**Kick-off: toy sweeping robot with broom and dustpan**

A toy brand that sells through its own web shop wants a robot for children over three who like to copy the housework. It drives about under the brand's existing 2.4 GHz handset, plays songs, has lit eyes and carries a broom and a dustpan. The child sets the arms and sweeps with the tools. We plan for 100,000 a year.

What it has to do:
- Drive at about 0.15 m/s on smooth indoor floors, turn on the spot, and stay upright when it starts and stops.
- Hold a 15 g tool in each hand in any pose the child sets. Both tools must reach the floor and come out of the hands.
- Stand no taller than 215 mm, be no wider than 140 mm across the base, and weigh no more than 550 g with cells.
- Play for 4 hours at 1.6 W on 4.5 V from AA cells (IEC LR6, up to 14.5 x 50.5 mm). A cell put in backwards must do no harm, and the cells must be reachable only with a tool.
- Survive a 900 mm drop, in the parcel or out of it, and the ASTM F963 tests: 67 N on the head and on each hand, along the limb and across it, and 0.45 N m of twist.
- Be white and pink, in colours that a scratch doesn't remove.

Returns cost this brand more than anything else. Its returns desk must be able to swap a failed drive with a screwdriver and no soldering.

The factory cost should be about US$7 without the handset.

The maker is a plastic-toy moulder with hand assembly. Its moulds take two slides at most, and its benches are set up for one size of screw.

**Design reasoning**

**What the child and the parcel do to it**

The hardest load is the 67 N test pull across a hand. An arm long enough to sweep puts the hand some 60 mm from the shoulder, so its joints see up to about 4 N m. Holding a pose needs far less. A 15 g tool, held near its handle's tip 64 mm out, has its centre some 60 mm to the side of the hand, so at worst it asks 0.147 N x 88 mm = 13 mN m. The arm's own 23 g or so at half the arm's length asks 7, so I design for 0.02 N m. A 550 g toy dropped 900 mm brings 0.55 x 9.81 x 0.9 = 4.9 J.

**Wheels under a tall head**

A steered axle can't turn on the spot, and four fixed wheels scrub when they turn. I use two driven 40 mm wheels and one swivel wheel in front. Each side has its own motor, so steering needs no further actuator.

Each side has 70 mm of width. Motor, gears and wheel follow one another across the toy and end 52.1 mm from the middle. The side panel ends at 62.3 mm.

Lengthwise the base is short. With the swivel trailing, its wheel stands 27.5 mm ahead of the axle. The cells go in the back, where a door is easy to reach, and that puts them 16.6 mm behind the axle. The toy can therefore rear up when it starts. Two tail rollers 29.5 mm behind the axle hang 3.6 mm clear and catch it at about 7 degrees (3.6/29.5).

**Slowing the motors to 0.15 m/s**

A 130-size brushed motor is the cheap choice, but it runs at 9600 rpm. A worm would slow it in one stage, but would lock when a child pushes the toy. Spur stages of 10 to 33 teeth can be driven backwards. Three of them leave 267 rpm, or 0.56 m/s, which is too fast for a tall toy. Four give 1:119, 81 rpm free and about 70 rpm under load, or 0.15 m/s.

At 550 g, a drag of a tenth of the weight asks 5.4 mN m of each wheel. The motor stalls at 1.2 mN m, so with nine tenths passing each stage the wheel gets 93 mN m. The tyre slips first: 2.7 N x 0.6 x 20 mm = 32 mN m. At stall the last gear's teeth carry 93/8.25 = 11 N over a 4.4 mm face. I leave out a slip clutch.

Gears and wheels are acetal, which runs well on steel pins. The gear cases are PP, which tolerates grease and serves directly as the axle's bearing. They are closed against hair. Four of the ten gears are the same moulding.

**Arms that hold a pose**

Each arm has four hand-set axes: swing, spread, elbow and wrist. Click detents would hold only at steps, and plastic squeezed by a screw relaxes. I squeeze EPDM O-rings by a fifth instead: 1.8 mm cord in a 1.44 mm gap. I expect them to slip at 0.05 to 0.08 N m.

With the upper arm swung 60 degrees forward and the elbow bent 30, the grip is about 90 mm above the floor. The dustpan measures 104.5 mm from handle tip to floor, and the broom 116 mm, so both reach. The hand is a PP clip whose ribs stand 0.2 mm inside the handle's 10 mm diameter. The tool can turn, slide and pull out.

**Stops for 67 N on a hand**

Under the test pull the spread and the elbow slip to their stops. The spread stop takes 67 x 63.5 mm = 4.25 N m and the elbow stop 67 x 45.5 = 3.05 N m. A single stop face would lever the link against its pivot. The acetal link therefore has a tail behind each eye. The shank meets one solid block and the tail another, so the load is a couple. I estimate 21 MPa on these faces, still to be tested.

For a pull along the arm, flanges at shoulder and wrist lie behind solid walls. The head has an oblong neck, which resists twist, with a flange on each side 22 mm long and 2 mm thick. Half of 67 N at 1.3 mm gives 33.5 x 1.3/14.7 = 3 MPa. A pull across the head, at ear height 41 mm above the flanges, tips the neck with 2.7 N m. That stress is still to be worked out.

**Shells that trap the rest**

Shells split left and right would put a seam down the face, and each arm would need its own fixing. Head and body split front and back instead. The openings for neck, shoulders, ears and side panels lie across the seam, so each mould forms half of them without a slide, and closing the shells traps all these pieces. The body moulds need one slide each, for the screw holes in the belly.

Shells are 2 mm ABS, tough and good-looking as moulded. Spraying the pink areas would need masks and labour and would scratch through. The chest plate, side panels and ear discs are therefore separate pink mouldings, which suits the cost aim at this volume. The visor is smoked polycarbonate, because clear styrene or acrylic is brittle in a 900 mm drop.

**Cells, board and leads**

Three AA cells give 4.5 V. The bay is 56.6 mm long. With two 0.5 mm contacts and a 50.3 mm cell, each spring is squeezed from 8.5 to 5.3 mm. Beside each plus plate two shoulders stand 6.5 mm apart and 0.5 mm proud, so only a cell's pip can touch it. The door hooks in with two tongues and closes with a captive screw.

The main board lies on the gear cases and carries the receiver, motor bridges and amplifier, with a resettable fuse and protection against a reversed pack. Five leads go up through a 12 mm hole in the neck, three to the two eye lamps and two to the speaker. Motors, battery and head each have a plug.

**Building it and opening it again**

Everything with a lead goes into the open back half. The floor plate, with gear cases, swivel, rollers and board, slides in as one unit. Side panels, head and arms are laid in, and the front half, which carries no wire, closes the body. All 37 screws are 2.6 x 8 mm.

To swap a drive, the returns desk takes out four body screws, four belly screws, two board screws and two floor screws, and pulls the plugs.

**Check against the brief**

- Speed: 0.15 m/s by calculation, to be tested. It turns on the spot.
- Staying upright: to be tested. The cells behind the axle work against it, and the rollers are the answer when it starts. For a stop, I have yet to work out the centre of mass against the swivel wheel.
- Holding 15 g: 0.05 N m at the weakest joint against 0.02, to be tested with real rings.
- Tools reach the floor and come out: met.
- Height 193 mm of 215 and base width 125 mm of 140: met.
- Mass: estimated at 420 to 480 g against 550, so met, to be confirmed on a scale.
- Four hours: 1.6 W/4.5 V x 4 h = 1.4 Ah from fresh cells, but 1.8 Ah if the toy still draws 1.6 W once they sink to 1.2 V each, close to what an AA cell gives at this current. To be tested. If they fall short, the motors' draw must come down.
- Drop: to be tested.
- Pull and twist: to be tested. The link's upper eye is the weak spot. At 7.6 mm along its bore I would expect it to reach yield there locally, so it is 9 mm thick, in a 9.2 mm slot, and the same pull stresses it a sixth less (7.6/9 = 0.84). That is a thin margin, and the link must pass the pull before release.
- Reversed cell and tool-only access: met.
- Colour: met, it is in the plastic.
- Drive swap: met, with 12 screws. The forearm screws lie under glued covers, so a damaged arm is replaced whole.
- Two slides and one screw size: met. Gear cases, floor plate, driven wheels and swivel carrier take two slides, the most of any piece.
- Cost: not costed. Parts, moulding and assembly must be added up against US$7 before release. Brushed motors, shared gears, unpainted mouldings and hand-set arms serve it.

The legs ride only 2 mm above the floor, so carpet will stop the toy; the brief asks for smooth floors. Two more weak points stay open. Without a clutch, a wheel forced by hand loads the gears, so they must withstand that or get a clutch. The power switch is held by washers that reach 1.6 mm over its ends. If a hard push on the button shifts it, it needs a fixed seat behind it.

design.py (build123d, millimetres) builds the pieces and their assembly, and ends with product, the parts list, where each made piece names the folder of its shop programs. Its other words: bodies: what moves as one, the first standing still; joins: how the copies of a body hold; joints: a tree, each at 0 in the pose drawn; stops: copies that meet at the end of a range; couples: gears, screws, belts and cables; rolls: how it runs on the floor; springs: their two ends; cables: drawn only; order: each copy with the way it comes from, and how far; show: about six seconds of the product at work; set: formed after fitting; along: threaded on before the wire is fixed; yearly: how many are made in a year; spec: the ratings, loads, sizes and flows of such a product; drives: what moves each axis; tools: tool points with their payload. Part 1 of 4:

FILE: design.py
"""Toy sweeping robot: two driven wheels and a swivel, lit eyes, posable arms with a broom and a dustpan."""
import math
from bisect import bisect
from functools import cache
from itertools import accumulate

from build123d import *

# The robot looks along -y; left (+x) and right (-x) are its own. Head and body part at y = 0.

FRONT, BACK = -1, 1
LEFT, RIGHT = 1, -1
INNER, OUTER = -1, 1

# Mouldings: walls, draft, and the play between moulded faces
WALL, THIN_WALL, RIB, DRAFT, PLAY = 2.0, 1.5, 1.2, 1.0, 0.2
LIP_H, LIP_INSET = 1.2, {FRONT: 1.05, BACK: 0.95}
LEAD_IN, HALF_BORE_FLARE = 0.3, (0.6, 2)  # the chamfer of a bore or shaft end; how wide and deep a half bore opens toward its seam
# Each arm joint squeezes an EPDM O-ring by a fifth: round a groove at swing and wrist, which have silicone grease and slip at about 0.08 and 0.05 N m;
# on its face at the spread, which runs dry and slips at about 0.05 N m, and on two at the elbow, 0.08 N m. Arm and tool ask 0.02 N m at most
RING_BORE, SWING_RING_BORE, WRIST_RING_BORE, RING_CORD = 6, 11.2, 10, 1.8
RING_GAP, RING_GROOVE_W, RING_STRETCH, RING_ROOM_D = 0.8 * RING_CORD, 2.2, 0.2, 10.2
PRESS, GLUE_GAP = 0.08, 0.1  # on the diameter: of a piece that is pushed on and also held otherwise, and of a cemented one

# Tapping screw 2.6 x 8 and its bosses
SCREW_D, SCREW_L, SCREW_HEAD_D, SCREW_HEAD_H = 2.6, 8, 4.9, 2.16
PILOT_D, PILOT_PC_D, CLEAR_D, BOSS_D, WELL_D, WELL_WALL, SEAT_T, POST_CORE_D = 2.05, 2.2, 3.0, 5.4, 5.6, 1.3, 1.6, 3.6
WASHER_D, WASHER_BORE, WASHER_T = 7, 3.2, 0.5  # ISO 7089 M3
SWITCH_WASHER_D, SWITCH_WASHER_T = 9, 0.8  # ISO 7093-1 M3, the large series
PIN_D, PIN_PRESS_D, PIN_SEAT_D, PIN_RUN_D, PIN_CHAMFER = 2, 1.94, 2.04, 2.15, 0.3  # steel pins and their holes; each is knurled where it is pressed in

# Head; rows along x: x, chin, top, depth in front, depth behind
HEAD_HALF = [(0, 116, 192.3, 42.5, 39.5), (12, 116.1, 192.1, 42.2, 39.2), (22, 116.5, 191.2, 41, 38), (30, 118, 188.8, 38.3, 35.5),
             (36, 121.5, 184.2, 34.2, 31.5), (40, 128, 176.5, 27.6, 25.5), (41.8, 136, 167, 19.5, 17.5), (42.6, 144, 158, 10, 9)]
HEAD_ROWS = [(-x, *rest) for x, *rest in HEAD_HALF[:0:-1]] + HEAD_HALF
HEAD_FULLNESS = {FRONT: 3.3, BACK: 2.9}
CROWN_HALF_W, CROWN_REACH, CROWN_RISE = 28, {FRONT: 23, BACK: 28}, 0.5
EAR_Z, EAR_D, EAR_BOSS_D, EAR_FACE, EAR_RISE, EAR_BLEND = 150, 33.4, 47.4, 49.8, 1.6, 1.2
EAR_FLANGE_D, EAR_FLANGE_T, EAR_RIB_Z = 37, 1.2, 7
BAND_H, BAND_HALF_W, BAND_BACK, BAND_FULLNESS = 29, 48.4, 44, 4
NECK_HALF_W, NECK_HALF_D = 24.5, 15.5
THROAT_HALF_W, THROAT_HALF_D, NECK_LEAN, NECK_FLANGE, NECK_FLANGE_REACH, NECK_PLAY, NECK_HOLE_D = 22, 13, 0.7, 2.5, 11, 0.05, 12
VISOR_HALF = [(26.5, 130.7), (39.8, 140.8), (39.8, 165.2), (26, 176.5)]
VISOR_RISE, VISOR_SEAT, VISOR_EDGE_R = 0.8, -28.5, 0.7
EYE_X, EYE_Z, VISOR_SCREW_X = 21, 153, 28.5
HEAD_SCREW_X, HEAD_SCREW_Z, CROWN_SCREW_Z, CROWN_POST_END = 36, 150, 180, -18
SOUND_SLOTS, SOUND_SLOT_H = [(-6.3, 10), (-2.1, 16), (2.1, 16), (6.3, 10)], 1.6  # height off the ears' axis, length
SPEAKER_D, SPEAKER_SEAT, SPEAKER_RIM, SPEAKER_H, SPEAKER_SCREW_X, SPEAKER_CLAMP_W = 29, 32, 3, 8, 20.5, 8
LAMP_BOARD_L, LAMP_BOARD_W, LAMP_BOARD_T, LAMP_LEAD_PITCH, LAMP_WIRE_PITCH, TRAY_WINDOW = 64, 14, 1.0, 2.54, 3.6, (13, 5)
FOAM_D, FOAM_T, FOAM_FITTED = 12, 2, 1.4  # the pad between the speaker and its clamp
SPEAKER_TAB = (3, 10.5, -6)  # the tip of each solder tab

# Torso; rows along z: z, half width, depth in front, depth behind
TORSO_ROWS = [(5.8, 33, 18, 20), (10.5, 36, 30, 28), (18, 39, 39, 33), (30, 42, 45.5, 35.5), (44, 44.3, 48.3, 37), (57, 45, 48.3, 36.5),
              (68, 44, 45.5, 35), (80, 40.6, 40.5, 32.5), (95, 35, 32.5, 28), (105, 31, 26, 24), (109.5, 28.2, 21.7, 20.5), (112, 25, 17.5, 17)]
TORSO_FULLNESS, TORSO_BOTTOM, TORSO_TOP = 4.6, 6.8, 111
# Legs; rows along x: x, sole, top, length in front, length behind
LEG_ROWS = [(28.8, 20, 44, 24, 16), (29.6, 9.5, 53, 37, 25), (31.2, 5.2, 56.5, 43, 30), (35, 2.8, 58.4, 47, 33), (41, 2, 59, 48.8, 34.5), (47, 2, 58.8, 48.8, 34.5),
            (52, 2.5, 57.8, 47.6, 33.8), (55.8, 4.2, 55.4, 45, 31.8), (58.2, 7.6, 50.5, 40, 27), (59.8, 17, 37, 22, 14)]
LEG_FULLNESS, LEG_SLOPE, HIP_BLEND = 5.6, {FRONT: 0.33, BACK: 0.46}, 2.5
NOSE_HALF, NOSE_Y, KEEL_END = [(18.6, 5.6), (21.7, 22)], -39.3, 22
BELLY_LINE, BELLY_LINE_W, BELLY_LINE_DEPTH = [(20.6, 17), (25, 47)], 0.8, 0.4
PACK_HALF, PACK_Y, PACK_Z, PACK_R, PACK_EDGE_R = [(36, 11.6), (38.6, 56), (28.5, 104)], 41, 48, 145, 2.4
SHOULDER_X, SHOULDER_Z, SHOULDER_TILT, PAD_H, PAD_REACH, PAD_EDGE_R, PAD_BLEND = 39, 95.8, 20, 28, 15, 2.6, 1.5
BODY_SCREWS = [(21.5, 95), (31.5, 56)]  # x, z; each on both sides
GUIDE_L, GUIDE_D = 5, 5.2  # the tip of each post, which finds its collar before anything else meets
BELLY_SCREWS = {FRONT: (23.5, -6, TORSO_BOTTOM), BACK: (9.5, 13, NOSE_HALF[0][1])}  # x, y, and the belly's height at the seam; each on both sides
BELLY_HOLE_D, SPOT_DEPTH, FUNNEL_L, FUNNEL_W = 3.2, 0.4, 2.4, 1.4

# Chest plate; rows along z: z, half width, y of its edge, slope of the side bevel
CHEST_HALF = [(25.5, 45.8), (36.5, 58), (26.8, 105.6), (22.5, 110.4)]
CHEST_BEVELS = [(42, 39.5, -45.5, 0.5), (58, 36.5, -44.8, 0.58), (72, 33.7, -41.8, 0.7), (88, 30.4, -34.8, 0.78), (103, 27.3, -25.8, 1.0), (114, 25, -17.5, 1.15)]
CHEST_PROFILE = [(-48.6, 42), (-50.8, 71.5), (-35.3, 103.5), (-16.5, 112.4)]  # y, z: lower bevel, flat, upper bevel
CHEST_CREASE_R = 4
CHEST_SEAT, CHEST_SEAT_Z, CHEST_SEAT_SLOPE, CHEST_SCREW_Z, CHEST_WINDOW_HALF = -17.8, 110.4, 0.38, (58, 96), [(25, 65), (20, 89)]

# Side panels; corners (y, z)
PANEL_CORNERS, PANEL_RADII = [(-48.5, 10.4), (0, 8.4), (36, 10.4), (12.5, 51.6), (0, 52.3), (-24.5, 51.4)], [3, 0, 3, 3, 0, 3]
PANEL_APEX, PANEL_R_UP, PANEL_R_ALONG, PANEL_BORDER, PANEL_STEP = (61.8, -6, 24), 120, 500, 3, 0.5
PANEL_SEAT, LEDGE_T, LEDGE_W = 55, 1.6, 1.5  # the ledge on which a panel's skirt lies, at the seam
TAB_FACE, TAB_T, TAB_W, TAB_REACH, TAB_ROOT_T, TAB_LEAD = 54.4, 1.8, 6, 2.4, 2.2, 0.6
PANEL_TABS = {FRONT: (17, 42), BACK: (16, 45)}  # heights

# Battery bay for three AA cells (IEC LR6, 14.5 x 50.5 at most)
CELL_D, CELL_L, CELL_PITCH, CELL_Y = 14.3, 50.3, 14.9, 29.1
BAY_HALF_W, BAY_BOTTOM, BAY_TOP, BAY_FLOOR = 22.5, 19, 75.6, 21.8
CONTACT_T, CONTACT_W, CONTACT_H, CONTACT_BAR_H, CONTACT_TAB_W, CONTACT_TAB_L, TAB_BEND = 0.5, 6, 9.2, 3, 3, 4.5, 45
RAMP_W, RAMP_START, RAMP_L, RAMP_BEND, RAMP_ROOM = 2.4, 9.7, 1.6, 30, 1  # the tongue that leads a cell's pip on to its plate, and the depth of its channel
GUARD_GAP, GUARD_RISE = 6.5, 0.5  # two shoulders beside each plus plate let only the pip reach it, as IEC 60086-5 advises
MARK_L, MARK_W, MARK_DEPTH = 5, 1.2, 0.3
SPRING_D, SPRING_WIRE, SPRING_FREE = 4.8, 0.45, 8.5
SPRING_FITTED = BAY_TOP - BAY_BOTTOM - 2 * CONTACT_T - CELL_L
DOOR_HALF_W, DOOR_BOTTOM, DOOR_TOP, DOOR_T, DOOR_SCREW_Z, DOOR_SEAT = 24.3, 17.2, 77.6, 1.6, 79.9, 33.8
DOOR_LUG_HALF_W, DOOR_LUG_TOP = 6.5, 85  # the lug on the door's top edge, which carries its screw
KEEPER_D, KEEPER_T = 6, 0.5  # the washer that keeps the screw on the door
TONGUE_X, TONGUE_W, TONGUE_L, TONGUE_Y, DOOR_RIB_Z = 12, 7, 2, (33.7, 35.2), (33, 47.5, 62)
SWITCH_Z, BUTTON_D, BUTTON_FLANGE_D, BUTTON_TIP, BUTTON_TRAVEL = 93, 4.6, 6.4, 36.4, 1.5
SWITCH_L, SWITCH_W, SWITCH_H, SWITCH_FACE, PLUNGER_D, PLUNGER_L, SWITCH_SCREW_X = 18, 12, 6.5, 28, 2.4, 6, 11.9

# Drive: 130 motors (Mabuchi FA-130 outline), four stages of 10 to 33 teeth
MODULE, PINION_TEETH, GEAR_TEETH, SHIFT, BACKLASH = 0.5, 10, 33, 0.4, 0.1
GEAR_W, LAST_GEAR_W, GEAR_STEP, GEAR_FLOAT, GEAR_BORE, PINION_HUB_D = 2, 4.4, 2.6, 0.15, 2.1, 3.7
PINION_GAP = 0.6  # between the motor's boss and its pinion, whose face carries the gate's vestige
CENTRES = MODULE * (PINION_TEETH + GEAR_TEETH) / 2 - 0.05  # the teeth push the gears apart by the play of their bores; the contact ratio stays over 1.15
WHEEL_D, RIM_D, FLANGE_D, FLANGE_T, TYRE_STRETCH, WHEEL_X, WHEEL_W = 40, 34, 37, 0.9, 1, 46.1, 6
TYRE_KEYS, TYRE_KEY_W, TYRE_KEY_H = 6, 3, 1.3
AXLE_Y, AXLE_Z, AXLE_X, JOURNAL_D, TRAIN_ANGLE = 12.5, WHEEL_D / 2, 26, 2.8, 35
MOTOR_X, MOTOR_D, MOTOR_FLATS, MOTOR_L, MOTOR_BOSS_D, MOTOR_BOSS_H, MOTOR_SHAFT_L = 29, 20.1, 15.1, 25, 6.15, 1.6, 9.4
MOTOR_REAR_BOSS_D, MOTOR_REAR_BOSS_H, MOTOR_OVER_SHAFT = 10, 2.3, 38
CASE_FLOOR, CASE_RIM, CASE_HALF_W, CASE_WALL, CASE_END, SLEEVE_L = MOTOR_X + MOTOR_BOSS_H, 44, 10.3, 1.1, 27.6, 16
CASE_SCREW, AXLE_SCREW, AXLE_SCREW_SEAT, COVER_T, COVER_SKIRT = (22.8, 7.4), (-12.6, -7.4), 43.4, 1.6, 1.2
FIRST_GEAR_X, GEAR_PIN_X, GEAR_PIN_L = 31.1, 27.4, 18
LAST_GEAR_X, JOURNAL_X = FIRST_GEAR_X + 3 * GEAR_STEP, CASE_RIM - PLAY
LUG_X, LUG_H, FOOT_Y = 24.5, 7.6, (-13, 4)
BOARD_W, BOARD_FRONT, BOARD_BACK, BOARD_Z, BOARD_T, BOARD_SCREW_Y, BOARD_LEDGE_Y = 56, -24, 15, 46.5, 1.6, 11, -20
BATTERY_PLUG, HEAD_PLUG, MOTOR_PLUG = (-14, 9.5), (0, 11), (5.5, -19.5)  # the middle of each row of pins
# JST PH and XH connectors: pitch, body beyond the end pins, behind the row, before it, height, pin, hole in the board
PH, XH = (2, 1.95, 1.7, 2.8, 6, 0.5, 0.75), (2.5, 2.45, 2.35, 3.4, 7, 0.64, 1.0)
SOCKET_WALL, SOCKET_FLOOR, PIN_TIP = 0.5, 1.5, 5
AERIAL, AERIAL_D, AERIAL_HOLE_D, AERIAL_L = (25, -12), 0.65, 0.85, 31  # a quarter wave at 2.4 GHz
FLOOR_Z, FLOOR_T, FLOOR_HALF_W, FLOOR_FRONT, FLOOR_BACK = 12.5, 1.8, 27.7, -25, 23
FLOOR_TOP, FLOOR_RIB_X = FLOOR_Z + FLOOR_T, {FRONT: 24.5, BACK: 5}

# Swivel and tail rollers
SWIVEL_Y, SWIVEL_D, SWIVEL_BOTTOM, SWIVEL_TOP = -21, 28.4, 2.5, 12
SWIVEL_POST_D, SWIVEL_SLEEVE_TOP, TRAIL, CASTER_D, CASTER_W, CASTER_PIN_L, FORK_PLAY = 5.4, 20, 6, 11, 5.6, 12, 0.4
ROLLER_X, ROLLER_Y, ROLLER_Z, ROLLER_D, ROLLER_W, FORK_T, ROLLER_PIN_L = 24.5, 42, 7.6, 8, 3.6, 1.8, 8

# Arms, hanging: x out along the swing axis, z up. Shoulder cap; rows along x: x, bottom, top, half depth
CAP_ROWS = [(1.6, -12.4, 13, 11.4), (3.6, -13.9, 14.8, 12.8), (7, -14.3, 15, 13.2), (11, -14.3, 12.4, 12.8), (14.4, -14, 6.8, 11.4), (16.8, -12.8, -0.5, 8.2), (17.9, -9.6, -6, 2.4)]
CAP_FULLNESS, COLLAR_D, COLLAR_H = 3, 18, 2.4
STUB_D, STUB_BORE, STUB_L, STUB_FLANGE_D, STUB_GROOVE, STUB_WEB, BEARING_HALF_H = 13.9, 8.6, 11, 17, 4, (9, 10.6), 9.2  # lengths are depths under the pad
SPREAD_X, SPREAD_Z, LINK_L, LINK_W, LINK_T, LINK_STEP = 11.3, -6.5, 18, 9.6, 9.0, 9.3
SPREAD_LEAST, SPREAD_MOST, ELBOW_MOST = 6, 90, 90
# A tail behind each of the link's eyes meets a block as its shank meets the slot's end, so that each stop is a couple and not a lever on the pivot
SPREAD_TAIL_W, SPREAD_TAIL_L, SPREAD_POST_D, POST_SOCKET = 4.4, 6.8, 5.4, 0.8
ELBOW_TAIL_L, ELBOW_TAIL_ANGLES, LINK_POCKET_W = 9.2, (32, 44), 3.2
ELBOW_PIN_D, ELBOW_KNURL_D, ELBOW_PIN_L, ELBOW_HOLE_D = 3, 2.5, 16.6, 2.48  # ABS bears little stretch, so the knurls do the holding
# Forearm; rows along z from the elbow: z, half depth, half width
FOREARM_ROWS = [(-36, 10.4, 9.4), (-29, 12.2, 10.5), (-20, 12.8, 10.9), (-12, 12, 10.9), (-5, 10.4, 10.6), (0.5, 8.6, 10.2), (4.2, 6.6, 9.2), (6.6, 2.8, 7)]
FOREARM_FULLNESS, FOREARM_L, CUFF_Z, CUFF_RISE = 3, 31.5, -21, 0.6
PLUG_Z, PLUG_L, PLUG_W, PLUG_SEAT, PLUG_DEPTH = -18.5, 11.5, 8.5, 11.9, 2.8
WRIST_D = 12.5
CUFF_POINT, CUFF_POINT_X = [(7.6, -31), (3, -34.8)], 7.2  # the outer face runs on over the wrist: y, z of its corners, and its inner face
WRIST_PEG_D, WRIST_FLANGE_D, WRIST_WALL, WRIST_FLANGE_T, WRIST_LAND = 9.6, 12.7, 2.5, 1.3, 1.4
WRIST_GROOVE = WRIST_WALL - FOREARM_L + PLAY + WRIST_FLANGE_T  # the lower side of the wrist ring's groove
GRIP_Z, HAND_L, HAND_BORE_D, HAND_BEVEL = -45.5, 23, 12.4, 0.6
HAND_CORNERS = [(-5, 10), (5, 10), (10.4, 4), (10.4, -4.4), (4.6, -10.4), (-3, -10.4), (-4.4, -6.6), (-1.6, -3.4), (-4, 2), (-8.6, -2.4), (-10.4, 0), (-10.4, 4)]
HAND_RIBS, HAND_RIB_W, HAND_GRIP_L, HAND_GRIP = (140, 65, -10, -85), 2.4, 5.6, 0.2

# Tools
HANDLE_D, HANDLE_L, SOCKET_D, SOCKET_H, SOCKET_DEPTH, SOCKET_TAPER = 10, 80, 13, 15.5, 12, 0.6
BROOM_L, BROOM_W, BROOM_H, BROOM_END_H = 50, 14, 6.5, 4.2
TUFTS, TUFT_PITCH, TUFT_ROW, TUFT_D, TUFT_ROOT, TUFT_L = 8, 4.9, 2.7, 3.4, 4.4, 26
PAN_BACK, PAN_LIP, PAN_H, PAN_HOOD, PAN_HALF_W_BACK, PAN_HALF_W_LIP = 9, -32, 21, -8, 19, 21.5
PAN_EDGE_R, PAN_RAMP_L, PAN_LIP_T = 1.1, 4, 0.6

POSE = {LEFT: (74, 11, 15, 5), RIGHT: (-21, 8, 21, 4)}
TOOL_HOLD = {LEFT: (16, -85), RIGHT: (11.5, -54)}


# ---------------------------------------------------------------- drawing aids
def half_section(station, low, high, depth, fullness, slope):
    """Half an outline across X: from low to high on the parting plane, bulging to depth. Fullness 2 is an ellipse, 6 nearly square."""
    middle, half = (low + high) / 2, (high - low) / 2
    lean = math.copysign(min(math.tan(math.radians(1.5 * DRAFT)) * abs(depth), 0.3 * half), half)
    fine = []
    for k in range(401):
        turn = k * math.pi / 400
        rise = math.sin(turn) ** (2 / fullness) if 0 < k < 400 else 0
        run = math.copysign(abs(math.cos(turn)) ** (2 / fullness), math.cos(turn))
        fine.append(Vector(station, middle + (half - lean * rise) * run, depth * rise * (1 - slope * run)))
    length = [0, *accumulate((b - a).length for a, b in zip(fine, fine[1:]))]
    spots = [(bisect(length, s := length[-1] * k / 18) - 1, s) for k in range(1, 18)]
    points = [fine[0], *(fine[i] + (fine[i + 1] - fine[i]) * ((s - length[i]) / (length[i + 1] - length[i])) for i, s in spots), fine[-1]]
    ways = [Vector(0, -lean, way * depth).normalized() * (length[-1] / 18) for way in (1, -1)]
    return Wire([Edge.make_spline(points, ways, parameters=list(range(19)), scale=False), Edge.make_line(fine[-1], fine[0])])


def even(rows, count):
    """Rows at even steps, on curves that pass through the given ones and never overshoot them."""
    steps = [math.hypot(b[0] - a[0], max(abs(v - u) for u, v in zip(a[1:], b[1:]))) for a, b in zip(rows, rows[1:])]
    rates = [[(v - u) / h for u, v in zip(a, b)] for a, b, h in zip(rows, rows[1:], steps)]
    slopes = [rates[0], *([2 * p * q / (p + q) if p * q > 0 else 0 for p, q in zip(a, b)] for a, b in zip(rates, rates[1:])), rates[-1]]
    out = []
    for i in range(count):
        s, k = i * sum(steps) / (count - 1), 0
        while k < len(steps) - 1 and s > steps[k]:
            s, k = s - steps[k], k + 1
        t, h = s / steps[k], steps[k]
        out.append([(1 + 2 * t) * (1 - t) ** 2 * a + t * (1 - t) ** 2 * h * p + t * t * (3 - 2 * t) * b + t * t * (t - 1) * h * q
                    for a, b, p, q in zip(rows[k], rows[k + 1], slopes[k], slopes[k + 1])])
    return out


def half_body(rows, fullness, at, inset=0.0, slope=0.0, count=17):
    """A smooth half body through rows (station, low, high, signed depth) along the X of plane `at`; with inset, the surface that lies so far inside it."""
    rows, sections = even(rows, count), []
    for k, (station, *sizes) in enumerate(rows):
        before, after = rows[max(k - 1, 0)], rows[min(k + 1, count - 1)]
        outward = (-1, 1, math.copysign(1, sizes[2]))
        growth = [way * (b - a) / (after[0] - before[0]) for way, a, b in zip(outward, before[1:], after[1:])]
        shift = inset * math.sin(math.atan(sum(growth) / 3))
        sizes = [size + way * (g * shift - inset * math.hypot(1, g)) for size, way, g in zip(sizes, outward, growth)]
        sections.append(at * half_section(station + shift, *sizes, fullness, slope))
    return Solid.make_loft(sections)


ALONG_X = Plane(origin=(0, 0, 0), x_dir=(1, 0, 0), z_dir=(0, -1, 0))  # across is z, depth is toward the front
ALONG_Z = Plane(origin=(0, 0, 0), x_dir=(0, 0, 1), z_dir=(0, 1, 0))  # across is x, depth is toward the back


def outline(corners, radius=0.0, inset=0.0):
    """A polygon in XY, set in by inset, with one radius for all corners or one for each."""
    area = sum(a[0] * b[1] - b[0] * a[1] for a, b in zip(corners, [*corners[1:], corners[0]]))
    radii = list(radius) if isinstance(radius, (list, tuple)) else [radius] * len(corners)
    points, edges, runs = [Vector(*c) for c in corners], [], []
    for before, here, after, r in zip([points[-1], *points], points, [*points[1:], points[0]], radii):
        u, v = (here - before).normalized(), (after - here).normalized()
        turn = math.atan2(u.cross(v).Z, u.dot(v))
        inward = Vector(-u.Y - v.Y, u.X + v.X) / (1 + u.dot(v)) * math.copysign(1, area)
        here = here + inward * inset
        r = max(r - inset * math.copysign(1, turn * area), 0.3) if r else 0
        back = r * math.tan(abs(turn) / 2)
        runs.append((here - u * back, here + v * back, u if r else None))
    for (start, end, way), (following, _, _) in zip(runs, [*runs[1:], runs[0]]):
        if way:
            edges.append(Edge.make_tangent_arc(start, way, end))
        edges.append(Edge.make_line(end, following))
    return Wire(edges)


def both_sides(corners):
    """The corners of an outline that is symmetric about its second axis, from those of one side."""
    return [*corners, *((-u, v) for u, v in corners[::-1] if u)]


def box_corners(u0, u1, v0, v1):
    return [(u0, v0), (u1, v0), (u1, v1), (u0, v1)]


def station(axis, at):
    """The plane square to an axis: its own x and y are (y, z) for x, (x, z) for y and (x, y) for z."""
    return {"x": Plane.YZ.offset(at), "y": Plane.XZ.offset(-at), "z": Plane.XY.offset(at)}[axis]


def prism(corners, axis, start, end, radius=0.0, inset=0.0, draft=0.0):
    """An outline drawn along an axis from start to end, growing smaller by the draft angle."""
    if not draft:
        return Solid.extrude(Face(station(axis, start) * outline(corners, radius, inset)), station(axis, end).origin - station(axis, start).origin)
    taper = abs(end - start) * math.tan(math.radians(draft))
    return Solid.make_loft([station(axis, start) * outline(corners, radius, inset), station(axis, end) * outline(corners, radius, inset + taper)], ruled=True)


def block(x0, x1, y0, y1, z0, z1):
    return Solid.make_box(abs(x1 - x0), abs(y1 - y0), abs(z1 - z0), Plane((min(x0, x1), min(y0, y1), min(z0, z1))))


def peg(axis, centre, start, end, d, draft=0.0):
    """A round boss or core pin along an axis, d across at start and smaller by the draft angle at end."""
    base = station(axis, start).from_local_coords(centre)
    way = station(axis, end).origin - station(axis, start).origin
    if not draft:
        return Solid.make_cylinder(d / 2, way.length, Plane(base, z_dir=way))
    return Solid.make_cone(d / 2, d / 2 - way.length * math.tan(math.radians(draft)), way.length, Plane(base, z_dir=way))


def half_profile(corners, radius=0.0):
    """The sketch of a round shape, from its (radius, height) corners."""
    return Face(Plane.XZ * outline(corners, radius))


def turned(corners, radius=0.0, at=Plane.XY):
    """A round shape about the Z of plane `at`."""
    return at * Solid.revolve(half_profile(corners, radius), 360, Axis.Z)


def along(axis, centre, at, way=1):
    """A place on an axis whose z points along it, or against it."""
    z_dir = {"x": (way, 0, 0), "y": (0, way, 0), "z": (0, 0, way)}[axis]
    return Plane(station(axis, at).from_local_coords(centre), x_dir=(0, 0, 1) if axis == "x" else (1, 0, 0), z_dir=z_dir).location


def pair(shape):
    """A shape on the left side, and its mirror image on the right."""
    return [shape, shape.mirror(Plane.YZ)]


def side_of(side):
    """All that lies in front of or behind the parting plane."""
    return block(-150, 150, 0, side * 150, -100, 260)


def blended(main, others, radius):
    """Half bodies joined into one, with a fillet where they meet, except under the belly."""
    whole = main.fuse(*others).solids()[0]
    creases = [edge for edge in new_edges(main, *others, combined=whole) if abs(edge.center().Y) > 0.01 and edge.center().Z > TORSO_BOTTOM + 1]
    return whole.fillet(radius, creases) if radius else whole


def seam_prism(form, start, length):
    """The section of a half form on the parting plane, drawn out along y."""
    faces = [f for f in form.faces().filter_by(GeomType.PLANE) if abs(f.center().Y) < 1e-4 and abs(f.normal_at().Y) > 0.999]
    return [Solid.extrude(f.moved(Location((0, start, 0))), (0, length, 0)) for f in faces]


def shell_half(form, side):
    """A hollow half with a stepped seam: a lip on the front half, a rebate in the back one."""
    with BuildPart() as shell:
        add(form(side))
        if side == FRONT:
            add(seam_prism(form(side, LIP_INSET[side]), 0, LIP_H))
            add(seam_prism(form(side, WALL), 0, LIP_H + 1), mode=Mode.SUBTRACT)
        else:
            add(seam_prism(form(side, LIP_INSET[side]), -1, LIP_H + PLAY + 1), mode=Mode.SUBTRACT)
        add(form(side, WALL), mode=Mode.SUBTRACT)
    return shell.part


def pilot(axis, centre, mouth, floor, d=PILOT_D):
    """The hole in which a tapping screw cuts its thread."""
    return peg(axis, centre, mouth, floor, d, 0.6)


def screw_well(centre, seat, mouth):
    """The well along y in which a screw's head lies."""
    return peg("y", centre, seat, mouth, WELL_D, -0.6)


def well_wall(centre, start, end):
    return peg("y", centre, start, end, WELL_D + 2 * WELL_WALL, -0.6)


def half_bore_flare(axis, d, start, end, across_first):
    """The lead-in of a bore that is split along its length: it opens toward the seam, so that its edges press a ring in and don't nip it."""
    wider, deep = HALF_BORE_FLARE
    half = [(math.sqrt(d * d / 4 - deep ** 2) - 0.1, -deep), (d / 2 + wider, 0), (math.sqrt(d * d / 4 - deep ** 2) - 0.1, deep)]
    return prism([corner if across_first else corner[::-1] for corner in both_sides(half)], axis, start, end)


def socket_hole(d, mouth, floor):
    """A hole along z with a lead-in at its mouth."""
    r = d / 2
    return turned([(0, mouth), (r + LEAD_IN, mouth), (r, mouth + math.copysign(LEAD_IN, floor - mouth)), (r, floor), (0, floor)])


def chamfered_bore(d, start, end):
    """A hole along z with a lead-in at both ends."""
    r = d / 2
    return turned([(0, start), (r + LEAD_IN, start), (r, start + LEAD_IN), (r, end - LEAD_IN), (r + LEAD_IN, end), (0, end)])


def post(centre, start, end):
    """A long screw post along y, thickening toward its root."""
    return peg("y", centre, start, end, BOSS_D + 0.6, -0.6)


def post_core(centre):
    """The hollow that a post has from its root, under a cover."""
    return peg("y", centre, -SCREW_L - 0.5, -60, POST_CORE_D, -0.6)


# ---------------------------------------------------------------- head
@cache
def skull(side, inset):
    rows = [(x, z0, z1, front if side == FRONT else -back) for x, z0, z1, front, back in HEAD_ROWS]
    return half_body(rows, HEAD_FULLNESS[side], ALONG_X, inset, count=25)


def neck_step(side, half_w, half_d, z0, z1, inset):
    """One step of the oblong neck, with draft on all its faces."""
    plan = prism(both_sides([(half_w - inset, 0), (half_w - NECK_LEAN - inset, side * (half_d - inset))]), "z", z0 - 1, z1 + 1, [0, 5 - inset, 5 - inset, 0])
    return plan & prism(box_corners(-40, 40, z0, z1), "y", 0, side * 20, draft=DRAFT)


NECK_FLANGE_TOP = TORSO_TOP - WALL
NECK_BOTTOM = NECK_FLANGE_TOP - WALL


@cache
def head_form(side, inset=0.0):
    """Half the head as one solid, with ear bosses, neck, band and crown panel; with inset, the room inside it."""
    with BuildPart() as head:
        r, face = EAR_BOSS_D / 2 - inset, EAR_FACE - inset
        ear = turned([(0, 30), (r + 1.2, 30), (r - 0.5, face - 0.7), (0, face + 1.2)], [0, 0, 4.5 - inset, 0], Plane((0, 0, EAR_Z), x_dir=(0, -side, 0), z_dir=(1, 0, 0)))
        add(blended(skull(side, inset), pair(ear & side_of(side)), 0 if inset else EAR_BLEND))
        add(neck_step(side, THROAT_HALF_W, THROAT_HALF_D, NECK_BOTTOM + inset, 124, inset))
        if side == BACK:
            rows = [(EAR_Z + way * (BAND_H / 2 - rise), -BAND_HALF_W + fall, BAND_HALF_W - fall, BAND_BACK - fall)
                    for way in (-1, 1) for rise, fall in ((-0.6, 1.8), (1.5, 0.7), (5, 0.25), (11, 0))[::-way]]
            add(half_body(rows, BAND_FULLNESS, ALONG_Z, inset, count=11) & prism(box_corners(-60, 60, EAR_Z - BAND_H / 2, EAR_Z + BAND_H / 2), "y", 0, 60, inset=inset, draft=DRAFT))
        if not inset:
            add(neck_step(side, NECK_HALF_W, NECK_HALF_D, TORSO_TOP + PLAY / 2, 121, 0))
            flange = prism(box_corners(-THROAT_HALF_W - NECK_FLANGE, THROAT_HALF_W + NECK_FLANGE, NECK_BOTTOM, NECK_FLANGE_TOP), "y", 0, side * NECK_FLANGE_REACH, draft=DRAFT)
            add(flange.chamfer(LEAD_IN, None, flange.faces().sort_by(Axis((0, 0, 0), (0, side, 0)))[-1].edges()))
            crown = prism(both_sides([(CROWN_HALF_W, 0), (CROWN_HALF_W - 1.5, side * CROWN_REACH[side])]), "z", 170, 205, [0, 5, 5, 0])
            add(skull(side, -CROWN_RISE) & crown)
    return head.part


HEAD_POSTS = [(-HEAD_SCREW_X, HEAD_SCREW_Z), (HEAD_SCREW_X, HEAD_SCREW_Z)]
CROWN_POST = (0, CROWN_SCREW_Z)
EAR_FLANGE_X = EAR_FACE - WALL - 0.6  # the outer face of the ear disc's flange
VISOR_TRAY_BACK = VISOR_SEAT + WALL - PLAY
CLAMP_Y = SPEAKER_SEAT - SPEAKER_H - FOAM_FITTED


def head_openings():
    """The windows of the ear discs and the wires' hole in the neck; they lie across the seam."""
    return [*pair(peg("x", (0, EAR_Z), 44, 90, EAR_D + 2 * PLAY)), peg("z", (0, 0), NECK_BOTTOM + 4, 60, NECK_HOLE_D)]


def ear_ribs(side):
    """Ribs that back the flange of each ear disc"""
    reach = math.sqrt((EAR_FLANGE_D / 2) ** 2 - EAR_RIB_Z ** 2)
    ribs = [prism(box_corners(EAR_FLANGE_X - EAR_FLANGE_T - 3.4, 52, z - RIB / 2, z + RIB / 2), "y", side * (reach - 2.4), side * 36, draft=-0.6) for z in (EAR_Z - EAR_RIB_Z, EAR_Z + EAR_RIB_Z)]
    groove = peg("x", (0, EAR_Z), EAR_FLANGE_X - EAR_FLANGE_T - PLAY / 2, EAR_FLANGE_X + PLAY / 2, EAR_FLANGE_D + 2 * PLAY)
    window = peg("x", (0, EAR_Z), EAR_FLANGE_X, 60, EAR_D + 2 * PLAY)
    return [half for rib in ribs for half in pair(rib.cut(groove, window).solids()[0])]


def head_front_hollows():
    """The visor's recess and the hollows of the posts behind it."""
    return [prism(both_sides(VISOR_HALF), "y", VISOR_SEAT, -50, 1.5, -PLAY, -DRAFT), *(post_core(at) for at in HEAD_POSTS)]


def head_back_hollows():
    return [*(screw_well(at, SEAT_T, 50) for at in HEAD_POSTS), screw_well(CROWN_POST, CROWN_POST_END + SEAT_T, 50)]


@cache
def make_head_front():
    inside = head_form(FRONT, LIP_INSET[FRONT])
    with BuildPart() as head:
        add(shell_half(head_form, FRONT))
        # Tray behind the visor, screw posts and ear ribs
        add(prism(both_sides(VISOR_HALF), "y", VISOR_TRAY_BACK, -50, 1.5, -PLAY - THIN_WALL, -DRAFT) & inside)
        add([post(at, 0, VISOR_SEAT + 0.5) & inside for at in HEAD_POSTS])
        add(post(CROWN_POST, CROWN_POST_END, -40) & inside)
        add(prism(box_corners(-RIB / 2, RIB / 2, CROWN_SCREW_Z, 200), "y", CROWN_POST_END - 1, -40, draft=-0.6) & inside)
        add([rib & inside for rib in ear_ribs(FRONT)])
        add(head_front_hollows() + head_openings(), mode=Mode.SUBTRACT)
        add([pilot("y", at, 1, -SCREW_L - 1) for at in HEAD_POSTS], mode=Mode.SUBTRACT)
        add(pilot("y", CROWN_POST, CROWN_POST_END, CROWN_POST_END - 16), mode=Mode.SUBTRACT)
        # Holes for the lamps and the visor's screws, and a window for the lamp board's resistors
        add(prism(both_sides([(TRAY_WINDOW[0], EYE_Z - TRAY_WINDOW[1]), (TRAY_WINDOW[0], EYE_Z + TRAY_WINDOW[1])]), "y", VISOR_SEAT - 1, VISOR_TRAY_BACK + 1, 1.5), mode=Mode.SUBTRACT)
        add([peg("y", (hand * x, EYE_Z), VISOR_SEAT - 1, VISOR_TRAY_BACK + 1, d) for hand in (LEFT, RIGHT) for x, d in ((EYE_X, 6.4), (VISOR_SCREW_X, CLEAR_D))], mode=Mode.SUBTRACT)
    return head.part


@cache
def make_head_back():
    inside = head_form(BACK, LIP_INSET[BACK])
    with BuildPart() as head:
        add(shell_half(head_form, BACK))
        # Screw wells, ear ribs, and the speaker's ring and bosses
        add([well_wall(at, 0, 50) & inside for at in HEAD_POSTS])
        add([well_wall(CROWN_POST, CROWN_POST_END, 50).cut(side_of(BACK)), well_wall(CROWN_POST, CROWN_POST_END, 50) & inside])
        add([rib & inside for rib in ear_ribs(BACK)])
        ring = peg("y", (0, EAR_Z), SPEAKER_SEAT - SPEAKER_RIM + 0.2, 50, SPEAKER_D + 2 * PLAY + 2 * RIB, -0.6)
        add(ring.cut(peg("y", (0, EAR_Z), SPEAKER_SEAT, 20, SPEAKER_D + 2 * PLAY, -DRAFT), peg("y", (0, EAR_Z), SPEAKER_SEAT, 51, SPEAKER_D - 2, 0.6)) & inside)
        add([peg("y", (hand * SPEAKER_SCREW_X, EAR_Z), CLAMP_Y, 50, BOSS_D, -0.6) & inside for hand in (LEFT, RIGHT)])
        add(head_back_hollows() + head_openings(), mode=Mode.SUBTRACT)
        add([peg("y", at, CROWN_POST_END - 1, SEAT_T + 1, CLEAR_D) for at in (*HEAD_POSTS, CROWN_POST)], mode=Mode.SUBTRACT)
        add([pilot("y", (hand * SPEAKER_SCREW_X, EAR_Z), CLAMP_Y, CLAMP_Y + 16) for hand in (LEFT, RIGHT)], mode=Mode.SUBTRACT)
        # Sound slots in the band
        with BuildSketch(station("y", BAND_BACK + 1)):
            for rise, length in SOUND_SLOTS:
                with Locations((0, EAR_Z + rise)):
                    SlotOverall(length, SOUND_SLOT_H)
        extrude(amount=WALL + 2, mode=Mode.SUBTRACT)
    return head.part


def visor_room(inset):
    return skull(FRONT, inset - VISOR_RISE) & prism(both_sides(VISOR_HALF), "y", VISOR_SEAT, -50, 1.5, inset, DRAFT)


@cache
def make_visor():
    with BuildPart() as visor:
        add(visor_room(0))
        fillet(visor.faces().sort_by(Axis.Y)[0].edges(), VISOR_EDGE_R)
        add(visor_room(THIN_WALL), mode=Mode.SUBTRACT)
        # Screw bosses
        add([peg("y", (hand * VISOR_SCREW_X, EYE_Z), VISOR_SEAT, -45, BOSS_D, -DRAFT) & skull(FRONT, 0) for hand in (LEFT, RIGHT)])
        add([pilot("y", (hand * VISOR_SCREW_X, EYE_Z), VISOR_SEAT, VISOR_SEAT - SCREW_L, PILOT_PC_D) for hand in (LEFT, RIGHT)], mode=Mode.SUBTRACT)
    return visor.part


@cache
def make_ear_disc():
    """A top hat on z = 0, with a raised rim round a low dome."""
    r, top = EAR_D / 2, EAR_FACE + EAR_RISE - EAR_FLANGE_X
    with BuildPart() as ear:
        with BuildSketch(Plane.XZ):
            with BuildLine():
                Polyline((0, top - 1.7), (r - THIN_WALL - 0.1, top - 2.2), (r - THIN_WALL, -EAR_FLANGE_T), (EAR_FLANGE_D / 2, -EAR_FLANGE_T), (EAR_FLANGE_D / 2, 0), (r, 0), (r - 0.1, top - 0.8))
                ThreePointArc((r - 0.1, top - 0.8), (r - 1.2, top), (r - 2.3, top - 0.7))
                TangentArc((0, top - 0.1), (r - 2.3, top - 0.7), tangent=(1, 0))
                Line((0, top - 0.1), (0, top - 1.7))
            make_face()
        revolve(axis=Axis.Z)
    return ear.part


@cache
def make_speaker_clamp():
    """A bar across the speaker's magnet"""
    with BuildPart() as clamp:
        with BuildSketch():
            SlotCenterToCenter(2 * SPEAKER_SCREW_X, SPEAKER_CLAMP_W)
            with GridLocations(2 * SPEAKER_SCREW_X, 0, 2, 1):
                Circle(CLEAR_D / 2, mode=Mode.SUBTRACT)
        extrude(amount=WALL)
    return clamp.part


@cache
def make_lamp_board():
    """Bare board behind the visor's tray"""
    with BuildPart() as board:
        with BuildSketch():
            RectangleRounded(LAMP_BOARD_L, LAMP_BOARD_W, 1)
            with GridLocations(2 * VISOR_SCREW_X, 0, 2, 1):
                Circle(CLEAR_D / 2, mode=Mode.SUBTRACT)
            with GridLocations(2 * EYE_X, LAMP_LEAD_PITCH, 2, 2):
                Circle(0.45, mode=Mode.SUBTRACT)
        extrude(amount=LAMP_BOARD_T)
    return board.part


# ---------------------------------------------------------------- body
def shoulder_plane():
    """The face of the left shoulder pad: z points out along the swing axis, x to the back."""
    tilt = math.radians(SHOULDER_TILT)
    return Plane((SHOULDER_X, 0, SHOULDER_Z), x_dir=(0, 1, 0), z_dir=(math.cos(tilt), 0, math.sin(tilt)))


def shoulder_pad(side, inset):
    """Half the low mound, with a rounded edge, on which the left arm swings."""
    corners = [(-PAD_REACH, 0.5 - PAD_H / 2), (0, -PAD_H / 2), (PAD_REACH, 0.5 - PAD_H / 2), (PAD_REACH, PAD_H / 2 - 0.5), (0, PAD_H / 2), (-PAD_REACH, PAD_H / 2 - 0.5)]
    under_face = prism([(0, -inset), (side * 30, -inset - 0.5), (side * 30, -20), (0, -20)], "y", -30, 30)
    pad = (prism(corners, "z", 1 - inset, -11, [8, 0, 8, 8, 0, 8], inset, -6) & under_face).solids()[0]
    return shoulder_plane() * pad.fillet(PAD_EDGE_R - inset, [edge for edge in pad.faces().sort_by(Axis.Z)[-1].edges() if abs(edge.center().X) > 0.01])


def pack_curve(inset):
    """What lies inside the curved face of the battery pack on the back."""
    return peg("x", (PACK_Y - PACK_R, PACK_Z), -60, 60, 2 * (PACK_R - inset))


@cache
def torso(side, inset):
    return half_body([(z, -w, w, -front if side == FRONT else back) for z, w, front, back in TORSO_ROWS], TORSO_FULLNESS, ALONG_Z, inset, count=23)


@cache
def body_form(side, inset=0.0):
    """Half the body as one solid, with legs, shoulder pads, nose and battery pack; with inset, the room inside it."""
    with BuildPart() as body:
        trunk = torso(side, inset) & prism(box_corners(-70, 70, TORSO_BOTTOM, TORSO_TOP), "y", 0, side * 60, inset=inset, draft=DRAFT)
        trunk = blended(trunk, pair(shoulder_pad(side, inset)), 0 if inset else PAD_BLEND)
        rows = [(x, z0, z1, front if side == FRONT else -back) for x, z0, z1, front, back in LEG_ROWS]
        add(blended(trunk, pair(half_body(rows, LEG_FULLNESS, ALONG_X, inset, LEG_SLOPE[side], count=21)), 0 if inset else HIP_BLEND))
        add(prism(both_sides(NOSE_HALF), "y", 0, NOSE_Y + inset if side == FRONT else KEEL_END - inset, [2.4, 0, 0, 2.4], inset, DRAFT))
        if side == BACK:
            pack = (prism(both_sides(PACK_HALF), "y", 16, 45, [6, 60, 6, 6, 60, 6], inset, 3) & pack_curve(inset)).solids()[0]
            add(pack if inset else pack.fillet(PACK_EDGE_R, pack.faces().sort_by(Axis.Y)[-1].edges()))
    return body.part


BODY_POSTS = [(hand * x, z) for x, z in BODY_SCREWS for hand in (LEFT, RIGHT)]


def panel_seat(y):
    """x of the ledge under a side panel; it has the draft of a rib in each shell."""
    return PANEL_SEAT + abs(y) * math.tan(math.radians(0.6))


def beyond_panel_seat():
    return prism([(panel_seat(70), -70), (PANEL_SEAT, 0), (panel_seat(70), 70), (110, 70), (110, -70)], "z", -30, 90)


def body_openings():
    """What lies across the seam: the neck's hole, the shoulder bearings, the panels' windows and the wheels' slots."""
    w, d = THROAT_HALF_W + NECK_PLAY, THROAT_HALF_D + NECK_PLAY
    neck = prism(both_sides([(w - NECK_LEAN, -d), (w, 0), (w - NECK_LEAN, d)]), "z", TORSO_TOP - WALL - 1, 150, [5, 0, 5, 5, 0, 5])
    bearing = shoulder_plane() * peg("z", (0, 0), -WALL - 1, 70, STUB_D + PLAY)
    window = (prism(PANEL_CORNERS, "x", PANEL_SEAT - 1, 100, PANEL_RADII, -PLAY) & beyond_panel_seat()).solids()[0]
    x0, x1, reach = WHEEL_X - 0.8, WHEEL_X + WHEEL_W + 0.8, 16.5
    slot = prism([(x0, AXLE_Y - reach), (x1, AXLE_Y - reach), (x1 + 1.6, 0), (x1, AXLE_Y + reach), (x0, AXLE_Y + reach), (x0 - 1.6, 0)], "z", 7.6, -40)
    return [neck, *pair(bearing), *pair(window), *pair(slot)]


def swivel_opening():
    r = SWIVEL_D / 2 + 0.6
    return prism(both_sides([(r + 1.2, 3), (r - 0.3, SWIVEL_Y - r)]), "z", 9.6, -40, [0, r - 0.4, r - 0.4, 0])


def past_lip(side):
    """y at which a rib that meets the wall starts: in the back half it leaves the seam's rebate free."""
    return LIP_H + PLAY if side == BACK else 0


def shoulder_webs(side):
    """The box behind each shoulder pad: one web for the swing ring, one for the stub's end, and two ribs that tie them to the pad"""
    h, ring_bore = BEARING_HALF_H, SWING_RING_BORE + RING_STRETCH + 2 * RING_GAP
    webs = []
    for (near, far), d in (((STUB_GROOVE, STUB_GROOVE + RING_GROOVE_W), ring_bore), (STUB_WEB, STUB_D + PLAY)):
        web = prism(box_corners(-h - RIB / 2, h + RIB / 2, -far, -near), "x", 0, side * 36, draft=-0.6)
        webs.append(web.cut(peg("z", (0, 0), 1 - near, -1 - far, d), half_bore_flare("z", d, 1 - near, -1 - far, False)).solids()[0])
    webs += [prism(box_corners(way * h, way * (h + RIB), -STUB_WEB[1] + PLAY, -WALL / 2), "x", side * (LIP_H + PLAY), side * 36, draft=-0.6) for way in (-1, 1)]
    return pair(shoulder_plane() * webs[0].fuse(*webs[1:]).solids()[0])


def neck_ledges(side):
    """With the top wall each makes a tapered groove, in which the neck's flange wedges as the shells close"""
    x0, x1, rise = THROAT_HALF_W - 1, THROAT_HALF_W + 10, math.tan(math.radians(DRAFT))
    start, end = past_lip(side), NECK_FLANGE_REACH + 2 * PLAY
    corners = [(start, NECK_BOTTOM - RIB), (start, NECK_BOTTOM + start * rise), (end, NECK_BOTTOM + end * rise), (end, TORSO_TOP), (30, TORSO_TOP), (30, NECK_BOTTOM - RIB - 30 * rise)]
    ledge = prism([(side * y, z) for y, z in corners], "x", x0 - 1, x1) & prism(box_corners(x0, x1, 100, 120), "y", 0, side * 30, draft=-DRAFT)
    return pair(ledge.solids()[0])


def panel_edge(side, z):
    """y of the side panel's front or rear edge at height z."""
    (y0, z0), (y1, z1) = (PANEL_CORNERS[0], PANEL_CORNERS[5]) if side == FRONT else PANEL_CORNERS[2:4]
    return y0 + (y1 - y0) * (z - z0) / (z1 - z0)


def panel_ledges(side):
    """The frame on which each side panel's skirt lies, with gaps for its tabs"""
    frame = prism(box_corners(PANEL_SEAT - LEDGE_T, 64, 0, 62), "y", side * past_lip(side), side * 62, draft=-0.6)
    frame = frame.cut(prism(PANEL_CORNERS, "x", 45, 70, PANEL_RADII, LEDGE_W))
    gaps = [prism(box_corners(45, 70, z - TAB_W / 2 - PLAY, z + TAB_W / 2 + PLAY), "y", side * 70, 0, draft=-0.6) for z in PANEL_TABS[side]]
    reach = [prism([(0, z - 5), (panel_edge(side, z) + side * (TAB_REACH + PLAY), z - 5), (panel_edge(side, z) + side * (TAB_REACH + PLAY), z + 5), (0, z + 5)], "x", 44, 71) for z in PANEL_TABS[side]]
    return pair(frame.cut(*((gap & room).solids()[0] for gap, room in zip(gaps, reach))).solids()[0])


def panel_ribs(side):
    """Ribs with a flared notch, which take the side panels' tabs"""
    ribs, x0, x1 = [], TAB_FACE - TAB_T - PLAY / 2, TAB_FACE + PLAY / 2
    for z in PANEL_TABS[side]:
        mouth, floor = (panel_edge(side, z) + side * reach for reach in (0.7, TAB_REACH + PLAY))
        flare = mouth + side * TAB_LEAD
        notch = [(x0 - TAB_LEAD, mouth), (x0, flare), (x0, floor), (x1, floor), (x1, flare), (x1 + TAB_LEAD, mouth)]
        rib = prism(box_corners(x0 - 3, 62, z - RIB / 2, z + RIB / 2), "y", mouth, side * 62, draft=-0.6)
        ribs += pair(rib.cut(prism(notch, "z", z - 2, z + 2)).solids()[0])
    return ribs


def floor_ribs(side):
    """Ribs with a flared notch, which take the edge of the floor plate"""
    edge, x, z0, z1 = FLOOR_FRONT if side == FRONT else FLOOR_BACK, FLOOR_RIB_X[side], FLOOR_Z - PLAY / 2, FLOOR_TOP + PLAY / 2
    mouth, flare, floor = edge - side * (2.4 + FUNNEL_L), edge - side * 2.4, edge + side * PLAY
    notch = [(mouth, z0 - FUNNEL_W), (flare, z0), (floor, z0), (floor, z1), (flare, z1), (mouth, z1 + FUNNEL_W)]
    rib = prism(box_corners(x - 0.8, x + 0.8, 0, FLOOR_TOP + 3.6), "y", mouth, side * 42, draft=-0.6)
    return pair(rib.cut(prism(notch, "x", x - 3, x + 3)).solids()[0])


def belly(side, y):
    """z of the belly's outer face under that shell's screws."""
    return BELLY_SCREWS[side][2] + abs(y) * math.tan(math.radians(DRAFT))


def belly_screws(side):
    """x, y and z of the seats of the two screws that hold a shell to the floor plate"""
    x, y, _ = BELLY_SCREWS[side]
    return [(hand * x, y, belly(side, y) + SPOT_DEPTH) for hand in (LEFT, RIGHT)]


def belly_holes(side):
    return [peg("z", (x, y), z, -20, WELL_D, -DRAFT).fuse(peg("z", (x, y), z, z + WALL, BELLY_HOLE_D)) for x, y, z in belly_screws(side)]


def guide_tip(centre):
    """What is taken off the tip of a post, so that it enters its collar."""
    r, root = GUIDE_D / 2, -GUIDE_L - PLAY
    return turned([(r - 0.8, 0), (r - 0.05, -1.2), (r, root), (r + 2, root), (r + 2, 0)], at=along("y", centre, 0))


def chest_seat(z):
    return CHEST_SEAT - CHEST_SEAT_SLOPE * (CHEST_SEAT_Z - z)


def before_chest_seat(behind=0.0):
    return prism([(chest_seat(30) + behind, 30), (chest_seat(125) + behind, 125), (-70, 125), (-70, 30)], "x", -60, 60)


def chest_pad(z):
    """y at which the chest plate's boss stands on the body."""
    return chest_seat(z) - 2


def chest_recess(wall=0.0):
    corners = both_sides([*CHEST_HALF[:3], (CHEST_HALF[3][0] - 4.3, CHEST_HALF[3][1] + 4.8)])
    return prism(corners, "y", -10, -60, 2, -wall, -0.6) & before_chest_seat(1.1 * wall)


def body_front_hollows():
    """The chest plate's recess, with its two screw pads, and the hollows of the posts behind it."""
    pads = [peg("y", (0, z), chest_pad(z), chest_pad(z) + 6, WELL_D + 2 * WELL_WALL, -DRAFT) for z in CHEST_SCREW_Z]
    return [chest_recess().cut(*pads), *(post_core(at) for at in BODY_POSTS)]

@cache
def make_body_front():
    inside = body_form(FRONT, LIP_INSET[FRONT])
    with BuildPart() as body:
        add(shell_half(body_form, FRONT))
        # Tray behind the chest plate, with a window; screw posts, bearing webs, ledges and ribs
        add(chest_recess(THIN_WALL).cut(prism(both_sides(CHEST_WINDOW_HALF), "y", -10, -60, 4, draft=DRAFT)) & inside)
        add([peg("y", (0, z), chest_pad(z), chest_pad(z) + SEAT_T + 1, WELL_D + WELL_WALL) for z in CHEST_SCREW_Z])
        add([post((x, z), 0, chest_seat(z) - 2).cut(guide_tip((x, z))) for x, z in BODY_POSTS])
        add([rib & inside for rib in shoulder_webs(FRONT) + neck_ledges(FRONT) + panel_ledges(FRONT) + floor_ribs(FRONT)])
        add([rib & inside for rib in panel_ribs(FRONT)])
        add(body_front_hollows(), mode=Mode.SUBTRACT)
        add([*body_openings(), swivel_opening(), *belly_holes(FRONT)], mode=Mode.SUBTRACT)
        add([pilot("y", at, 1, -SCREW_L - 1) for at in BODY_POSTS], mode=Mode.SUBTRACT)
        for z in CHEST_SCREW_Z:
            add([screw_well((0, z), chest_pad(z) + SEAT_T, chest_pad(z) + 8), peg("y", (0, z), chest_pad(z) - 1, chest_pad(z) + 2, CLEAR_D)], mode=Mode.SUBTRACT)
        # Two lines down the belly
        (x0, z0), (x1, z1) = BELLY_LINE
        line = prism([(x0, z0), (x0 + BELLY_LINE_W, z0), (x1 + BELLY_LINE_W, z1), (x1, z1)], "y", -30, -55)
        add(pair(line.cut(torso(FRONT, BELLY_LINE_DEPTH)).solids()[0]), mode=Mode.SUBTRACT)
    return body.part


DOOR_CORNERS = both_sides([(DOOR_HALF_W, DOOR_BOTTOM), (DOOR_HALF_W, DOOR_TOP), (DOOR_LUG_HALF_W, DOOR_TOP), (DOOR_LUG_HALF_W, DOOR_LUG_TOP)])
BAY_CORNERS = box_corners(-BAY_HALF_W, BAY_HALF_W, BAY_BOTTOM, BAY_TOP)
DOOR_SCREW, KEEPER_Y = (0, DOOR_SCREW_Z), DOOR_SEAT - KEEPER_T
# x of each contact's middle, and the end of the bay that it lies on
END_CONTACTS = [(-CELL_PITCH, BAY_BOTTOM), (CELL_PITCH, BAY_TOP)]
BRIDGE_CONTACTS = [(CELL_PITCH / 2, BAY_BOTTOM), (-CELL_PITCH / 2, BAY_TOP)]
CELL_WAYS = [(-CELL_PITCH, 1), (0, -1), (CELL_PITCH, 1)]  # x, and whether plus is up or down


def bay_end(up):
    return BAY_TOP if up > 0 else BAY_BOTTOM


def plus_guards():
    """The shoulders beside each plus plate, with a ramp toward the bay's mouth; where a bridge leaves the plate, the shoulder ends under its bar"""
    guards, rise = [], CONTACT_T + GUARD_RISE
    for x, up in CELL_WAYS:
        for way in (-1, 1):
            middle, z = x + way * (GUARD_GAP + RIB) / 2, bay_end(up)
            bridged = (x + way * CELL_PITCH / 2, z) in BRIDGE_CONTACTS
            top = BAY_FLOOR + (CONTACT_H - CONTACT_BAR_H - PLAY if bridged else CONTACT_H + 2.4)
            side_view = [(BAY_FLOOR - 1, z + up), (BAY_FLOOR - 1, z - up * (rise + 0.1)), (top - 2, z - up * rise), (top, z + up * PLAY), (top, z + up)]
            guards.append((prism(side_view, "x", middle - 2, middle + 2) & prism(box_corners(middle - RIB / 2 - 0.1, middle + RIB / 2 + 0.1, z - 4, z + 4), "y", BAY_FLOOR - 1, top, draft=0.6)).solids()[0])
    return guards


def ramp_channels():
    """The channel in which each contact's ramp dives under the end wall; it is narrower than a cell's pip"""
    start, half = BAY_FLOOR + RAMP_START, RAMP_W / 2 + PLAY
    return [prism([(start - 0.6, z - up * PLAY), (start + 1.3, z + up * RAMP_ROOM), (45, z + up * (RAMP_ROOM + PLAY)), (45, z - up * PLAY)], "x", x - half, x + half)
            for x, _ in CELL_WAYS for up in (-1, 1) for z in [bay_end(up)]]


def polarity_marks():
    """Plus and minus, sunk into the bay's floor under each cell"""
    bars = []
    for x, up in CELL_WAYS:
        for end, strokes in ((up, ((MARK_L, MARK_W), (MARK_W, MARK_L))), (-up, ((MARK_L, MARK_W),))):
            z = bay_end(end) - end * 12
            bars += [block(x - w / 2, x + w / 2, BAY_FLOOR - MARK_DEPTH, BAY_FLOOR + 1, z - h / 2, z + h / 2) for w, h in strokes]
    return bars


def body_back_hollows():
    """All that is sunk into the back from outside: door recess, battery bay, tongue pockets and screw wells."""
    recess = prism(DOOR_CORNERS, "y", 30, 45, 2, -PLAY).cut(pack_curve(DOOR_T))
    dividers = [prism(box_corners(x - RIB / 2, x + RIB / 2, BAY_BOTTOM + 9, BAY_TOP - 9), "y", BAY_FLOOR + 3, BAY_FLOOR - 1, draft=-DRAFT) for x in (-CELL_PITCH / 2, CELL_PITCH / 2)]
    bay = prism(BAY_CORNERS, "y", BAY_FLOOR, 45, 1, draft=-0.6).cut(*dividers, *plus_guards()).solids()[0].fuse(*ramp_channels(), *polarity_marks())
    tongues = pair(block(TONGUE_X - TONGUE_W / 2 - PLAY, TONGUE_X + TONGUE_W / 2 + PLAY, TONGUE_Y[0] - 1, 45, DOOR_BOTTOM - PLAY, BAY_BOTTOM + 1))
    door_boss = peg("y", DOOR_SCREW, KEEPER_Y, 45, WELL_D + 2 * WELL_WALL + 2 * PLAY, -DRAFT)
    return [recess, bay, *tongues, door_boss, *(screw_well(at, SEAT_T, 50) for at in BODY_POSTS)]


def tail_windows():
    """The slots through which the floor plate's tail forks stand out."""
    half = ROLLER_W / 2 + FORK_PLAY + FORK_T + PLAY
    return pair(prism(box_corners(ROLLER_X - half, ROLLER_X + half, -30, FLOOR_TOP - 1.2), "y", 0, 70, draft=-3))
